**Visit note: small air cylinder for assembly machines**

The customer builds assembly machines that clamp, stop and eject small parts. Their present tie-rod cylinders no longer fit between stations. They need a compact double-acting air cylinder, 50,000 a year, at a factory cost below €8.

**Work**
- Travel at least 18 mm. At 0.6 MPa, push at least 160 N and pull at least 120 N.
- Line pressure reaches 1.0 MPa. Proof test at 1.5 MPa.
- Tools weigh up to 0.3 kg and run at up to 400 mm/s, set by throttles. The machine's own slides carry all side load and torque.
- 5 million cycles on filtered, unoiled air, indoors, 5 to 50 °C. Exposed parts get wiped with water-based cleaner.

**Room**
- Retracted, without fittings: 62 mm long, 52 mm wide, 42 mm high. Mass at most 160 g, because some cylinders ride on moving arms.

**What it must fit**
- Brackets with two M5 cap screws, 36 mm apart on a level line through the rod axis. Some stations insert the screws from the front, others from the rear. Heads may not stand proud.
- Two M5 x 0.8 air fittings, studs up to 4 mm long, hexagons up to 10 mm over corners. Both tubes leave on the same side. Some stations have a plate against the rear face, which the fittings must clear.
- Tools with an M5 stud, 6 mm of thread, screwed into the rod while an 8 mm spanner holds it.
- Their round 4 mm magnetic position switches, one for each end of travel, adjustable along the body. Some stations are reached from above, others from below.

**Service**
- Their fitters change seals at the bench with ordinary hand tools and want to reuse everything else.

**Design reasoning**

**1. Bore and rod from the two forces**

At 0.6 MPa a 16 mm bore pushes only 201 mm² x 0.6 = 121 N. A 20 mm bore gives 314 x 0.6 = 188 N, which leaves 28 N for seal friction. A 25 mm bore would also do, but the mounting screws are fixed at 36 mm. Their 9 mm counterbores come within 13.5 mm of the axis, which leaves 1 mm beside a 25 mm bore and no room for a wider gland seat.

The rod must be thicker than 8 mm to carry flats for the spanner. At 10 mm it leaves 236 mm² for the return, or 141 N. At 12 mm the pull drops to 121 N, with nothing left for friction. I take 10 mm, and a 20 mm stroke for the 18 mm of travel.

The load cases are:
- **Proof, both chambers full, rod out:** 394 mm² of gland seat x 1.5 MPa = 591 N on the front closure.
- **Proof, rear chamber:** 314 x 1.5 = 471 N from piston to rod.
- **Proof, front chamber:** 236 x 1.5 = 354 N pulling the piston off the rod.
- **End blow:** 0.3 kg of tool and about 0.035 kg of piston and rod at 0.4 m/s, or 0.027 J.

**2. One body, with no end caps**

Two caps on a tube with tie rods are the usual layout. A rear cap with an M5 port, countersunk to 5.3 mm, and 2.5 mm of metal on each side of it is 10.3 mm thick. My closed end takes 4.5 mm, so that cap alone brings the cylinder to 61.8 mm of the 62 allowed. It also adds rods, nuts and gaskets to the cost.

I make the body in one piece with a blind bore. A loose rear plug like the front closure would need at least 7.1 mm, a second ring and a second gasket. The price of a blind bore is slower honing, so a relief 20.6 mm across and 2.5 mm long at the floor lets the hone run out.

The lengths add up as 11.5 mm of front closure, 20.3 mm of travel, 15.2 mm of piston group and 4.5 mm of floor: 51.5 mm.

**3. A square on its corner, cut top and bottom**

The screws lie on a level line, so a 36 mm square stands on its corner with a screw in each side corner. Uncut it would be 47 mm high, against 42 allowed. I cut off the top and bottom corners and add a raised rail on top, for 36.5 mm in all. A rectangular bar of 47 x 36.5 mm with the same grooves has about 580 mm² more section, or 80 g more over this length, and breaks the mass limit.

The profile carries two switch grooves above and two below, 4.2 mm across with 3.2 mm mouths. Each side therefore takes both switches.

The body holds about 36 cm³ of metal: 98 g in aluminium, 284 g in steel. It is aluminium 6063-T6, which extrudes well. At 50,000 a year the die pays, and the grooves come without machining. Hard anodising gives the bore its wearing surface.

**4. Ports beside the piston's ends**

Both ports are in one lower flat, 10 and 46 mm from the front. The rear port's axis is 5.5 mm from the rear face, so a 10 mm hexagon clears a plate by 0.5 mm.

The wall from flat to relief is 7.7 mm and the tapped hole is 6.9 mm deep. A 1.5 mm drilling passes the last 0.8 mm, which has the same air on both sides. At 400 mm/s the air in it moves at 0.4 x 314 / 1.77 = 71 m/s, well below sonic speed.

A raised stop, 13 mm across and 2.1 mm high, keeps the piston's skirt off the floor and clear of the rear drilling. At the front, air flows round the gland's 16.5 mm nose. The piston seal never crosses a drilling.

**5. A front closure that opens with pliers**

A rolled-in edge would be cheap, but the fitters could not open it and reuse the body. A screwed gland needs a fine thread in anodised aluminium and a lock. I use a loose collar between a step in the bore and a DIN 472 circlip for a 23 mm bore.

- **Strength:** the groove offers about 38 mm² under the ring, so 591 N gives 16 MPa.
- **Float:** the collar has 0.2 mm in all, so that the circlip always enters its groove. Air pressure takes this up, and travel becomes 20.5 mm.
- **Gasket:** the O-ring, 22.96 mm across when fitted, just clears the 23 mm mouth at its nominal size and is squeezed in the 22.4 mm seat, by about 19%.
- **Guide:** the collar is aluminium 6061-T6, hard anodised, and guides the rod directly. A separate bush is not worth its cost when outside slides take the side load.

**6. A piston group that spares the magnet**

The switches need a magnet, and a bonded ring is brittle. It sits on the hub of a separate holder, glued, with 0.2 mm of axial play. The push goes from piston through hub to rod shoulder, not through the ring.

A nut would need a thread, a lock and a seal. Instead the rod's hollow end is riveted into a countersink in the piston, and retaining compound seals the fit. The hollow section is 18.5 mm², so 354 N gives 19 MPa.

The rod is stainless steel 304 because it gets wiped with cleaner. Holder and piston are aluminium 6061-T6.

**7. Metal stops**

Rubber bumpers would fit in the length, but they are two more pieces that wear. The piston stops on the floor and the holder on the collar. I set the limit at 0.055 J, twice the duty. The peak forces there are estimates: about 2.5 kN at the front, or 66 MPa on the circlip groove, and 3.9 kN on the floor. At the front the tool pulls the rod against the stopped piston, so the riveted end takes nearly the same 2.5 kN: 2500 / 18.5 = 135 MPa in its hollow section.

Plain stop faces could seal. Then only about 190 mm² would act at first, or 114 N, too little for either force. So two crossed slots, 3 mm wide and 0.3 mm deep, let the air in under each stop. They lie in the piston's stop and in the collar's nose, because in the holder they would cut into the seat of the rod's shoulder. The faces still touch over 39 mm² at the floor and 22 mm² at the front:
- **Start:** even if no air got between them, 275 and 214 mm² would act, or 165 N of push and 128 N of pull.
- **End blow:** 3900 / 39 = 100 MPa at the floor and 2500 / 22 = 114 MPa at the front. The softer alloy, 6063-T6, yields from about 170 MPa.

**Making**

- **Body:** extruded, sawn, bored, drilled, tapped, deburred, honed, hard anodised. Seat and bore are cut in one chucking.
- **Collar:** turned, with guide bore, seat diameter and both seal grooves in one chucking, nose slotted, then hard anodised.
- **Rod:** turned, flats milled, ground, passivated.
- **Piston and magnet holder:** turned from bar, the piston's stop slotted, both left uncoated.
- **Bought:** circlip, magnet 19 x 12 x 4, piston seal 20 x 14 x 2.2, rod seal 10 x 14 x 2.8, O-ring 19.5 x 1.5. The three seals are NBR, which suits 5 to 50 °C and grease.

**Assembly**

1. Put the holder on the rod and glue the magnet on its hub.
2. Add the piston with compound, rivet the rod's end, let it cure.
3. Fit the piston seal, grease it, and push the group into the bore through a sleeve.
4. Fit rod seal and O-ring to the collar and grease them. Slide it over a cap that covers the rod's flats.
5. Fit the circlip and check that it is fully seated.
6. Cycle, then leak-test both chambers.

**Check against the brief**

- **Travel 18 mm:** met, 20.3 mm.
- **Push 160 N, pull 120 N:** not shown yet. Away from the stops, 188 and 141 N leave 28 and 21 N for friction. At the start from a stop, the slots give at least 165 and 128 N before friction. That may leave only 5 and 8 N for it, so friction is to be tested, and with it the start from each stop. If a start falls short, the slots in piston and collar must be wider, and the pressure on the stop faces worked out again.
- **Proof 1.5 MPa:** met by calculation. The thinnest pressurised wall, 2.3 mm beside a front counterbore, sees 1.5 x 11.2 / 2.3 = 7 MPa. The circlip groove sees 16 MPa and the rod's hollow end 19 MPa, against yield from about 170 MPa in 6063-T6 and 190 MPa in 304. The proof test itself is still to be done, and each cylinder is still leak-tested.
- **0.3 kg at 400 mm/s:** 0.027 J against 0.055 J allowed; to be tested.
- **5 million cycles:** to be tested. First, fatigue has to be worked out for the riveted end at 135 MPa a blow and the circlip groove at 66 MPa.
- **5 to 50 °C, unoiled air:** met by the choice of NBR and grease; grease life goes with the cycle test.
- **Wiping with cleaner:** met for the anodised body and collar and the stainless rod. The phosphated circlip lies in the open mouth and is to be tested; if it rusts, a stainless one must replace it.
- **Size:** met, 56 x 46.8 x 36.5 mm.
- **Mass 160 g:** met, 138 g.
- **Brackets:** met, 5.5 mm holes 36 mm apart, counterbored 7 mm deep at both ends.
- **Fittings:** met, 4.5 mm of full thread, both on one flat, clear of a rear plate.
- **Tool:** met, 7 mm of full thread and flats 8 mm across.
- **Switches:** the grooves fit. The magnet's pull through 5 mm of air and wall is to be tested.
- **Seal change:** not fully met yet. Circlip pliers open it and every other piece is reused. Refitting also needs the sleeve and the rod cap from assembly, so every seal set must include both as plastic pieces, which makes the set a little dearer. Neither is in the model yet. The sleeve, 22.2 mm outside and 20.1 mm inside, fits the 22.4 mm seat with a wall of about 1 mm. The cap fills the flats flush with the rod, so that the collar passes.
- **€8:** not costed; that must be done for 50,000 a year before release. The extruded body, blind bore, riveted piston and missing bumpers serve it.

Two weak spots stay open. The metal stops rely on the throttles being set, so the customer must be asked how these are kept from being opened too far. There is only 1.45 mm of metal between circlip groove and counterbore, with about 0.8 mm outside the counterbore; its stress under the front end blow must be worked out. There is also no tolerance for side load, which the machine's own slides carry. Fittings over 11 mm across corners foul a rear plate.

design.py (build123d, millimetres) builds the pieces and their assembly, and ends with product, the parts list, where each made piece names the folder of its shop programs. Its other words: bodies: what moves as one, the first standing still; joins: how the copies of a body hold; joints: a tree, each at 0 in the pose drawn; holds_by: the pair that keeps a setting, or hand, or load; flexible: thin and springy; stops: copies that meet at the end of a range; order: each copy with the way it comes from, and how far; show: about six seconds of the product at work; stands: false if it is held, hung or bolted down; mounted: what a wall, door or bench holds; set: formed after fitting; part_of: the larger machine; yearly: how many are made in a year; spec: the ratings, loads, sizes and flows of such a product; tolerances: datums, sizes and fits that matter, by piece.

FILE: design.py
"""Compact double-acting air cylinder with a magnet piston: 20 bore, 20 stroke, 1 MPa."""
from math import pi, radians, sqrt, tan

from build123d import *


# Each piece has its axis along z, which runs from the rod end to the rear. Sizes hold after anodising.
BORE, STROKE = 20, 20
TRAVEL = STROKE + 0.3  # between the stops, inside the stroke's band of +1/0
LENGTH, ROD_SIZE = 51.5, 10
ROD_D = ROD_SIZE - 0.02  # with its band, inside the f8 that the rod seal is made for
LEAD = tan(radians(30))  # slope of the lead-ins for seals
BREAK, ROOT_R = 0.2, 0.4  # broken edges and the roots of turned shoulders
HOLE_FIT, SHAFT_FIT, CUP_FIT, ROOT_FIT, ROD_FIT = "H8", "h8", "H9", "h9", "h7"  # ISO 286: guides and seats, seal grooves, rod

# Profile: a square on its corner; heights count from the axis
FLATS, CORNER_R, EDGE_R = 36, 5, 0.3
SOLE, DECK, RAIL_TOP, RAIL_W = 18, 12.8, 18.5, 11.8
PROFILE_TURN = 45  # brings the flats square to the body's own x and y
SWITCH_D, SWITCH_MOUTH, SWITCH_SINK = 4.2, 3.2, 2.1  # grooves for round 4 mm position switches
TOP_PITCH = 5.3
BOTTOM_PITCH = 10.6

# Mounting: ISO 273 holes for two ISO 4762 M5 screws, from either end
MOUNT_PITCH, CBORE_D = 36, 9
MOUNT_D, CBORE_DEPTH = 5.5, 7

# Ports and rod end: ISO 261 M5 x 0.8
THREAD_D, THREAD_PITCH, TAP_DRILL, CSINK_D = 5, 0.8, 4.2, 5.3
PORTS_Z = (10, LENGTH - 5.5)  # fittings to 11 over their corners clear a plate on the rear face
PORT_THREAD, ORIFICE_D = 4.5, 1.5  # full thread for studs to 4 long
PORT_TAP = PORT_THREAD + 1.5 * THREAD_PITCH  # to the tip of a bottoming tap
CHIP_ROOM, DRILL_ANGLE = 1.5 * THREAD_PITCH, 140  # drilled below each tap

# Mouth, with a DIN 472 groove for a 23 bore; the gasket passes both freely and meets only the narrower seat
MOUTH_D, MOUTH_LEAD = 23, 0.6
GROOVE_D, GROOVE_W, GROOVE_Z = 24.1, 1.3, 1.7
SEAT_Z = GROOVE_Z + GROOVE_W
SEAT_D, SEAT_DEPTH, SEAT_LEAD = 22.4, 7.1, 0.5

# Blind bore; each port opens into a relief, where the hone runs out and the piston seal goes by almost unsqueezed
FLOOR_Z = LENGTH - 4.5
RELIEF_D, RELIEF_LEAD, BORE_LEAD = 20.6, 0.3, 0.5
BORE_Z, REAR_RELIEF = PORTS_Z[0] + 1.2, 2.5

# Circlip DIN 472 23 x 1.2, as fitted
CLIP_T, CLIP_BACK, CLIP_OFFSET = 1.2, 2.5, 0.5
LUG_D, EYE_D, EYE_CIRCLE, EYE_ANGLE = 4, 2, 20, 22

# Collar; its z counts from the face under the circlip
COLLAR_PLAY = 0.1  # behind the groove, so that the circlip always goes in
COLLAR_Z = SEAT_Z + COLLAR_PLAY
BOSS_D, BOSS_H, GUIDE_EDGE = 13, 2.5, 0.4
GUIDE_D = ROD_D + 0.05
COLLAR_D, FLANGE_L = SEAT_D - 0.1, SEAT_DEPTH - COLLAR_Z
NOSE_D, COLLAR_L = 16.5, 8.4  # air from the front port flows round the nose
GASKET_ID, GASKET_CORD, GASKET_ROOT, GASKET_W, GASKET_Z = 19.5, 1.5, 20, 2, 1.3  # O-ring and its groove
CUP_D, CUP_L, CUP_LIP, CUP_Z, CUP_ROOM = 14, 2.8, 0.25, 1.2, 3.2  # rod seal and its groove

# Piston group, retracted
HOLDER_Z = COLLAR_Z + COLLAR_L + TRAVEL
HOLDER_D, HOLDER_PAD, HOLDER_FLANGE, HOLDER_HOLE = 19.5, 0.8, 2.2, 6.1
MAGNET_D, MAGNET_ID, MAGNET_L, MAGNET_PLAY = 19, 12, 4, 0.2  # the play takes the glue, and keeps the rivet's force off the ring
HUB_D, HOLDER_L = MAGNET_ID - MAGNET_PLAY, HOLDER_FLANGE + MAGNET_L + MAGNET_PLAY
PISTON_Z = HOLDER_Z + HOLDER_L
PISTON_D, PISTON_L, SKIRT_L, PISTON_HOLE = BORE - 0.1, FLOOR_Z - PISTON_Z, 6.7, 6
STOP_D, STOP_CSINK = 13, 9  # raised stops on holder and piston leave room for the air at both ends
VENT_W, VENT_DEPTH = 3, 0.3  # crossed slots in piston and collar let the air in under the stops; shallower than the guide's chamfer
SEAL_ROOT, SEAL_W, SEAL_SQUEEZE, SEAL_ROOM = 14, 2.2, 0.25, 2.7  # piston seal and its groove

# Rod; its z counts from the tip
ROD_OUT, ROD_FLATS, ROD_LEAD = 4.5, 8, 2  # flats for an 8 mm spanner
ROD_THREAD = 7  # full thread
ROD_TAP = ROD_THREAD + 2.5 * THREAD_PITCH  # to the tip of the tap
SPIGOT_D, HEAD_D = PISTON_HOLE - 0.02, 8  # a slip fit that retaining compound fills
HOLLOW_D, HOLLOW_DEPTH = 3.5, 2  # the hollow end is rolled over with little force
SHOULDER_Z = ROD_OUT + HOLDER_Z
ROD_L = ROD_OUT + FLOOR_Z - (STOP_CSINK - HEAD_D) / 2

UP = (Align.CENTER, Align.CENTER, Align.MIN)


def circles(part, d):
    """The round edges of that diameter, from front to rear."""
    return part.edges().filter_by(GeomType.CIRCLE).filter_by(lambda e: abs(2 * e.radius - d) < 1e-3).sort_by(Axis.Z)


def point(d, angle=DRILL_ANGLE):
    """Length of a drill's point."""
    return d / 2 / tan(radians(angle / 2))


def tapped_hole(tap, tip=0):
    """Half section of a countersunk blind M5 hole that runs along the sketch's +y; its floor is flat, or has the drill's tip."""
    return [(0, 0), (CSINK_D / 2, 0), (THREAD_D / 2, (CSINK_D - THREAD_D) / 2), (THREAD_D / 2, tap),
            (TAP_DRILL / 2, tap), (TAP_DRILL / 2, tap + CHIP_ROOM), (0, tap + CHIP_ROOM + tip)]


def make_profile():
    with BuildSketch() as profile:
        RectangleRounded(FLATS, FLATS, CORNER_R, rotation=PROFILE_TURN)
        with Locations((0, (DECK - SOLE) / 2)):
            Rectangle(2 * FLATS, DECK + SOLE, mode=Mode.INTERSECT)
        Rectangle(RAIL_W, RAIL_TOP, align=(Align.CENTER, Align.MIN))
        for height, pitch in ((RAIL_TOP - SWITCH_SINK, TOP_PITCH), (SWITCH_SINK - SOLE, BOTTOM_PITCH)):
            with Locations((0, height)), GridLocations(pitch, 0, 2, 1):
                Circle(SWITCH_D / 2, mode=Mode.SUBTRACT)
                Rectangle(SWITCH_MOUTH, SWITCH_D, align=(Align.CENTER, Align.MIN if height > 0 else Align.MAX), mode=Mode.SUBTRACT)
        fillet([v for v in profile.vertices() if min(abs(v.Y - h) for h in (-SOLE, DECK, RAIL_TOP)) < 1e-3], EDGE_R)
    return profile.sketch.rotate(Axis.Z, PROFILE_TURN)


def make_body():
    steps = [(MOUTH_D, 0, SEAT_Z, MOUTH_LEAD), (SEAT_D, SEAT_Z, SEAT_DEPTH, SEAT_LEAD),
             (RELIEF_D, SEAT_DEPTH, BORE_Z, RELIEF_LEAD), (BORE, BORE_Z, FLOOR_Z, BORE_LEAD)]
    with BuildPart() as body:
        extrude(make_profile(), LENGTH)
        for d, start, end, lead in steps:
            with Locations((0, 0, start)):
                Cylinder(d / 2, end - start, align=UP, mode=Mode.SUBTRACT)
                Cone(d / 2 + lead * LEAD, d / 2, lead, align=UP, mode=Mode.SUBTRACT)
        for d, start, width in ((GROOVE_D, GROOVE_Z, GROOVE_W), (RELIEF_D, FLOOR_Z - REAR_RELIEF, REAR_RELIEF)):
            with Locations((0, 0, start)):
                Cylinder(d / 2, width, align=UP, mode=Mode.SUBTRACT)
        with PolarLocations(MOUNT_PITCH / 2, 2, PROFILE_TURN):
            Hole(MOUNT_D / 2)
            with Locations((0, 0, 0), (0, 0, LENGTH - CBORE_DEPTH)):
                Cylinder(CBORE_D / 2, CBORE_DEPTH, align=UP, mode=Mode.SUBTRACT)
        chamfer([*circles(body, CBORE_D)[:2], *circles(body, CBORE_D)[-2:]], BREAK)
        for z in PORTS_Z:
            with BuildSketch(Plane.XY.offset(z)), Locations((0, -FLATS / 2)):
                Polygon(*tapped_hole(PORT_TAP), align=None)
                Rectangle(ORIFICE_D / 2, FLATS / 2, align=Align.MIN)
            revolve(axis=Axis((0, 0, z), (0, 1, 0)), mode=Mode.SUBTRACT)
    return body.part


def make_collar():
    with BuildPart() as collar:
        Cylinder(COLLAR_D / 2, FLANGE_L, align=UP)
        Cylinder(NOSE_D / 2, COLLAR_L, align=UP)
        with Locations((0, 0, -BOSS_H)):
            Cylinder(BOSS_D / 2, BOSS_H, align=UP)
        Hole(GUIDE_D / 2)
        chamfer(circles(collar, GUIDE_D), GUIDE_EDGE)
        chamfer([*circles(collar, COLLAR_D), circles(collar, BOSS_D)[0], circles(collar, NOSE_D)[-1]], BREAK)
        fillet([circles(collar, BOSS_D)[-1], circles(collar, NOSE_D)[0]], ROOT_R)
        with BuildSketch(Plane.XZ):
            with Locations((GASKET_ROOT / 2, GASKET_Z)):
                Rectangle(GASKET_CORD, GASKET_W, align=Align.MIN)
            with Locations((0, CUP_Z)):
                Rectangle(CUP_D / 2, CUP_ROOM, align=Align.MIN)
        revolve(axis=Axis.Z, mode=Mode.SUBTRACT)
        with Locations((0, 0, COLLAR_L - VENT_DEPTH)), PolarLocations(0, 2, 45, 180):
            Box(BORE, VENT_W, VENT_DEPTH, align=UP, mode=Mode.SUBTRACT)
    return collar.part


def make_rod(tail=0):
    """The rod with its hollow end flared; before riveting, that end is straight and longer by tail."""
    flare = (HEAD_D - PISTON_HOLE) / 2
    with BuildPart() as rod:
        Cone(ROD_D / 2 - ROD_LEAD * LEAD, ROD_D / 2, ROD_LEAD, align=UP)
        with Locations((0, 0, ROD_LEAD)):
            Cylinder(ROD_D / 2, SHOULDER_Z - ROD_LEAD, align=UP)
            Cylinder(SPIGOT_D / 2, ROD_L - ROD_LEAD + tail, align=UP)
        fillet(circles(rod, SPIGOT_D)[0], ROOT_R)
        chamfer(circles(rod, ROD_D)[-1], BREAK)
        if tail:
            chamfer(circles(rod, SPIGOT_D)[-1], ROOT_R)
        else:
            with Locations((0, 0, ROD_L - flare)):
                Cone(PISTON_HOLE / 2, HEAD_D / 2, flare, align=UP)
                Cone(HOLLOW_D / 2, HOLLOW_D / 2 + flare, flare, align=UP, mode=Mode.SUBTRACT)
        with PolarLocations(ROD_FLATS / 2, 2):
            Box(ROD_D, ROD_D, ROD_OUT, align=(Align.MIN, Align.CENTER, Align.MIN), mode=Mode.SUBTRACT)
        with BuildSketch(Plane.XZ):
            Polygon(*tapped_hole(ROD_TAP, point(TAP_DRILL)), align=None)
            with Locations((0, ROD_L - HOLLOW_DEPTH)):
                Polygon((0, -point(HOLLOW_D)), (HOLLOW_D / 2, 0), (HOLLOW_D / 2, HOLLOW_DEPTH + tail), (0, HOLLOW_DEPTH + tail), align=None)
        revolve(axis=Axis.Z, mode=Mode.SUBTRACT)
    return rod.part


def make_magnet_holder():
    with BuildPart() as holder:
        Cylinder(STOP_D / 2, HOLDER_PAD, align=UP)
        with Locations((0, 0, HOLDER_PAD)):
            Cylinder(HOLDER_D / 2, HOLDER_FLANGE - HOLDER_PAD, align=UP)
        Cylinder(HUB_D / 2, HOLDER_L, align=UP)
        Hole(HOLDER_HOLE / 2)
        chamfer([*circles(holder, HOLDER_D), circles(holder, STOP_D)[0], circles(holder, HUB_D)[-1]], BREAK)
        chamfer(circles(holder, HOLDER_HOLE)[0], ROOT_R)
        fillet([circles(holder, STOP_D)[-1], circles(holder, HUB_D)[0]], ROOT_R)
    return holder.part


def make_piston():
    with BuildPart() as piston:
        Cylinder(PISTON_D / 2, SKIRT_L, align=UP)
        Cylinder(STOP_D / 2, PISTON_L, align=UP)
        with Locations((0, 0, PISTON_L)):
            CounterSinkHole(PISTON_HOLE / 2, STOP_CSINK / 2, counter_sink_angle=90)
        chamfer([*circles(piston, PISTON_D), circles(piston, STOP_D)[-1], circles(piston, PISTON_HOLE)[0]], BREAK)
        fillet(circles(piston, STOP_D)[0], ROOT_R)
        with BuildSketch(Plane.XZ), Locations((SEAL_ROOT / 2, SKIRT_L / 2)):
            Rectangle(BORE, SEAL_ROOM, align=(Align.MIN, Align.CENTER))
        revolve(axis=Axis.Z, mode=Mode.SUBTRACT)
        with Locations((0, 0, PISTON_L - VENT_DEPTH)), PolarLocations(0, 2, 45, 180):
            Box(BORE, VENT_W, VENT_DEPTH, align=UP, mode=Mode.SUBTRACT)
    return piston.part


def make_circlip():
    gap = GROOVE_D * tan(radians(EYE_ANGLE))
    with BuildPart() as clip:
        with BuildSketch():
            Circle(GROOVE_D / 2)
            with Locations((0, -CLIP_OFFSET)):
                Circle(GROOVE_D / 2 - CLIP_BACK + CLIP_OFFSET, mode=Mode.SUBTRACT)
            Polygon((0, 0), (-gap, -GROOVE_D), (gap, -GROOVE_D), align=None, mode=Mode.SUBTRACT)
            with PolarLocations(EYE_CIRCLE / 2, 2, -90 - EYE_ANGLE, 2 * EYE_ANGLE, endpoint=True):
                Circle(LUG_D / 2)
                Rectangle(LUG_D, LUG_D, align=(Align.MIN, Align.CENTER))
                Circle(EYE_D / 2, mode=Mode.SUBTRACT)
            Circle(GROOVE_D / 2, mode=Mode.INTERSECT)
        extrude(amount=CLIP_T)
    return clip.part


def make_magnet():
    with BuildPart() as magnet:
        Cylinder(MAGNET_D / 2, MAGNET_L, align=UP)
        Hole(MAGNET_ID / 2)
        chamfer(circles(magnet, MAGNET_ID), ROOT_R)
    return magnet.part


def make_piston_seal():
    """Double-acting ring, before bore and groove squeeze it."""
    with BuildPart() as seal:
        with BuildSketch(Plane.XZ), Locations(((BORE + SEAL_ROOT) / 4, 0)):
            SlotOverall((BORE - SEAL_ROOT) / 2 + 2 * SEAL_SQUEEZE, SEAL_W)
        revolve(axis=Axis.Z)
    return seal.part


def make_rod_seal():
    """U-cup with its lips toward the pressure, before rod and groove squeeze them."""
    inner, outer = ROD_SIZE / 2, CUP_D / 2
    with BuildPart() as seal:
        with BuildSketch(Plane.XZ):
            Polygon((inner, 0), (outer, 0), (outer + CUP_LIP, CUP_L), (inner - CUP_LIP, CUP_L), align=None)
            with Locations(((inner + outer) / 2, CUP_L)):
                SlotOverall(CUP_L, (outer - inner) / 2, rotation=90, mode=Mode.SUBTRACT)
        revolve(axis=Axis.Z)
    return seal.part


def make_tube_gasket():
    with BuildPart() as gasket:
        Torus((GASKET_ID + GASKET_CORD) / 2, GASKET_CORD / 2)
    return gasket.part


def at(x, turn=0):
    """On the cylinder's axis, x behind the front face."""
    return Location(Plane.YZ.offset(x)) * Location((0, SOLE, 0), (0, 0, turn))


if __name__ == "__main__":
    assembly = Compound(children=[
        at(0, -PROFILE_TURN) * make_body(),  # Body-1
        at(COLLAR_Z) * make_collar(),  # Collar-1
        at(GROOVE_Z) * make_circlip(),  # Circlip-1
        at(COLLAR_Z + GASKET_Z + GASKET_W / 2) * make_tube_gasket(),  # Tube gasket-1
        at(COLLAR_Z + CUP_Z) * make_rod_seal(),  # Rod seal-1
        at(-ROD_OUT) * make_rod(),  # Rod-1
        at(HOLDER_Z) * make_magnet_holder(),  # Magnet holder-1
        at(HOLDER_Z + HOLDER_FLANGE) * make_magnet(),  # Magnet-1
        at(PISTON_Z) * make_piston(),  # Piston-1
        at(PISTON_Z + SKIRT_L / 2) * make_piston_seal(),  # Piston seal-1
    ])

FRONT, REAR = [-1, 0, 0], [1, 0, 0]
RATED_BAR, PROOF_BAR = 10, 15
MOVING_LOAD = 0.7  # of the theoretical force
GENERAL = "ISO 2768-mK"
STOP_PLACE, FLOOR_PLACE = 0.05, 0.1  # plus or minus, on the faces that set the stroke and the circlip's room


def thrust(bar, d=BORE):
    return round(bar / 10 * pi / 4 * d**2)


def in_port(x, r):
    """The point of a port's axis at radius r."""
    return [x, -r / sqrt(2), SOLE - r / sqrt(2)]


product = {
    "name": "Compact pneumatic cylinder, double acting, 20 bore x 20 stroke",
    "yearly": 50000,
    "part_of": "assembly machine",
    "stands": False,
    "mounted": ["Body-1"],
    "pieces": {
        "Body": {"folder": "body", "material": "aluminium 6063-T6", "finish": "anodised aluminium"},  # hard anodised; the bore is greased
        "Collar": {"folder": "collar", "material": "aluminium 6061-T6", "finish": "anodised aluminium"},  # hard anodised; it guides the rod
        "Rod": {"folder": "rod", "material": "stainless steel 304", "finish": "stainless steel", "set": True},
        "Magnet holder": {"folder": "magnet_holder", "material": "aluminium 6061-T6", "finish": "aluminium"},
        "Piston": {"folder": "piston", "material": "aluminium 6061-T6", "finish": "aluminium"},
        "Circlip": {"bought": "internal circlip DIN 472 23x1.2, phosphated", "material": "spring steel", "finish": "blackened steel", "flexible": True},
        "Magnet": {"bought": "ring magnet 19x12x4, bonded NdFeB, axial", "material": "magnet NdFeB", "finish": "dark grey paint", "grams": 4},  # resin-bonded and epoxy-coated
        "Piston seal": {"bought": "pneumatic piston seal 20x14x2.2, double acting, NBR", "material": "rubber NBR", "finish": "black rubber"},
        "Rod seal": {"bought": "pneumatic U-cup rod seal 10x14x2.8, NBR", "material": "rubber NBR", "finish": "black rubber"},
        "Tube gasket": {"bought": "ORING 19.5x1.5", "material": "rubber NBR", "finish": "black rubber"},
    },
    "bodies": {"body": ["Body-1"], "rod": ["Rod-1", "Magnet holder-1", "Magnet-1", "Piston-1", "Piston seal-1"]},
    "joins": [
        ["Rod-1", "Piston-1", "glue"],  # anaerobic retaining compound seals the spigot between the two chambers
        ["Rod-1", "Piston-1", "stake"],  # the rivet head carries the load, and clamps the holder
        ["Magnet-1", "Magnet holder-1", "glue"],  # the same compound, so that the caged ring cannot knock
        ["Circlip-1", "Body-1", "snap"]],  # drawn together with pliers and let go in its groove
    "joints": [{"name": "stroke", "type": "turn-slide", "on": "body", "moves": "rod", "at": [COLLAR_Z, 0, SOLE], "axis": FRONT,
                "range": {"slide": [0, TRAVEL]}, "holds_by": "load"}],  # the air moves and holds it; the rod turns freely
    # The stops have no bumpers: throttles in the ports keep speed and blow within their ratings
    "stops": [{"joint": "stroke.slide", "at": 0, "between": ["Piston-1", "Body-1"]},
              {"joint": "stroke.slide", "at": TRAVEL, "between": ["Magnet holder-1", "Collar-1"]}],
    "order": [
        {"put": ["Body-1"]},
        {"group": "piston rod", "steps": [
            {"put": ["Rod-1"]},
            {"put": ["Magnet holder-1"], "from": REAR, "travel": 20},
            {"put": ["Magnet-1"], "from": REAR, "travel": 20},
            {"put": ["Piston-1"], "from": REAR, "travel": 15},
            {"put": ["Piston seal-1"], "from": REAR, "travel": 10}]},  # stretched over the skirt
        {"put": ["@piston rod"], "from": FRONT, "travel": 55},  # greased, through a fitting sleeve
        {"group": "gland", "steps": [
            {"put": ["Collar-1"]},
            {"put": ["Rod seal-1"], "from": REAR, "travel": 12},  # folded to pass the guide bore
            {"put": ["Tube gasket-1"], "from": REAR, "travel": 10}]},  # stretched over the flange
        {"put": ["@gland"], "from": FRONT, "travel": 20},  # over a cap that covers the flats
        {"put": ["Circlip-1"], "from": FRONT, "travel": 10}],
    "show": [{"move": {"stroke.slide": end}, "seconds": 1.5} for end in (TRAVEL, 0, TRAVEL, 0)],
    "tolerances": {
        "Body": {"general": GENERAL, "datums": [[0, -FLATS / 2 + 2, 0], [BORE / 2, 0, LENGTH / 2]], "features": [
            {"at": [BORE / 2, 0, LENGTH / 2], "size": HOLE_FIT, "ra": 0.8},  # as anodised
            {"at": [SEAT_D / 2, 0, SEAT_DEPTH - 1], "size": HOLE_FIT, "position": 0.03, "ra": 0.8},
            {"at": [MOUTH_D / 2, 0, GROOVE_Z - 0.5], "size": "H11"},
            {"at": [GROOVE_D / 2, 0, GROOVE_Z + GROOVE_W / 2], "size": "H12"},
            {"at": [(MOUTH_D + GROOVE_D) / 4, 0, GROOVE_Z], "place": STOP_PLACE},
            {"at": [(RELIEF_D + SEAT_D) / 4, 0, SEAT_DEPTH], "place": STOP_PLACE},
            {"at": [STOP_D / 2, 0, FLOOR_Z], "place": FLOOR_PLACE},
            *({"at": [s, s, LENGTH / 2], "d": MOUNT_D, "position": 0.2} for s in (-MOUNT_PITCH / sqrt(8), MOUNT_PITCH / sqrt(8)))]},
        "Collar": {"general": GENERAL, "datums": [[(NOSE_D + COLLAR_D) / 4, 0, FLANGE_L], [COLLAR_D / 2, 0, GASKET_Z / 2]], "features": [
            {"at": [COLLAR_D / 2, 0, GASKET_Z / 2], "size": SHAFT_FIT},
            {"at": [GUIDE_D / 2, 0, COLLAR_L - 2], "size": HOLE_FIT, "position": 0.03, "ra": 0.8},
            {"at": [CUP_D / 2, 0, CUP_Z + CUP_ROOM / 2], "size": CUP_FIT, "ra": 1.6},
            {"at": [GASKET_ROOT / 2, 0, GASKET_Z + GASKET_W / 2], "size": ROOT_FIT, "ra": 1.6},
            {"at": [(BOSS_D + COLLAR_D) / 4, 0, 0], "place": STOP_PLACE},
            {"at": [(GUIDE_D + NOSE_D) / 4, 0, COLLAR_L], "place": STOP_PLACE}]},
        "Magnet holder": {"general": GENERAL, "datums": [[ROD_SIZE / 2, 0, 0]], "features": [
            {"at": [HOLDER_HOLE / 2, 0, HOLDER_L / 2], "size": "H11"},
            {"at": [(HOLDER_HOLE + HUB_D) / 4, 0, HOLDER_L], "place": STOP_PLACE}]},
        "Piston": {"general": GENERAL, "datums": [[ROD_SIZE / 2, 0, 0], [PISTON_HOLE / 2, 0, SKIRT_L / 2]], "features": [
            {"at": [PISTON_HOLE / 2, 0, SKIRT_L / 2], "size": "H7"},
            {"at": [PISTON_D / 2, 0, 1], "size": SHAFT_FIT, "position": 0.03},
            {"at": [SEAL_ROOT / 2, 0, SKIRT_L / 2], "size": ROOT_FIT, "ra": 1.6},
            {"at": [(STOP_CSINK + STOP_D) / 4, 0, PISTON_L], "place": STOP_PLACE}]},
        "Rod": {"general": GENERAL, "datums": [[(SPIGOT_D + ROD_D) / 4, 0, SHOULDER_Z], [ROD_D / 2, 0, SHOULDER_Z / 2]], "features": [
            {"at": [ROD_D / 2, 0, SHOULDER_Z / 2], "size": ROD_FIT, "ra": 0.2},
            {"at": [SPIGOT_D / 2, 0, SHOULDER_Z + HOLDER_L], "size": ROD_FIT, "position": 0.03}]}},
    "spec": {
        "size": [LENGTH + ROD_OUT, 46.8, SOLE + RAIL_TOP],
        "grams": 138,
        "celsius": [-10, 60],
        "mm_per_s": [50, 500],
        "impact_joules": 0.055,
        "mates": [["Body-1", "M5"], ["Rod-1", "M5"], ["Body-1", f"PCD {MOUNT_PITCH}"]],  # ports, rod end, two mounting holes
        "work": [{"drive": "stroke.slide", "by": "fluid", "out": "stroke.slide", "travel": STROKE,
                  "newtons": MOVING_LOAD * thrust(RATED_BAR), "rated": thrust(RATED_BAR)}],
        "loads": [{"in": "Body-1", "bar": PROOF_BAR}, {"joint": "stroke.slide", "newtons": thrust(RATED_BAR)},
                  {"on": "Collar-1", "newtons": thrust(PROOF_BAR, SEAT_D), "way": FRONT}],
        "flows": [{"of": "air", "bar": RATED_BAR, "in": in_port(x, FLATS / 2 - 1), "out": in_port(x, BORE / 2 - 1), "bore": ORIFICE_D}
                  for x in PORTS_Z],
    },
}
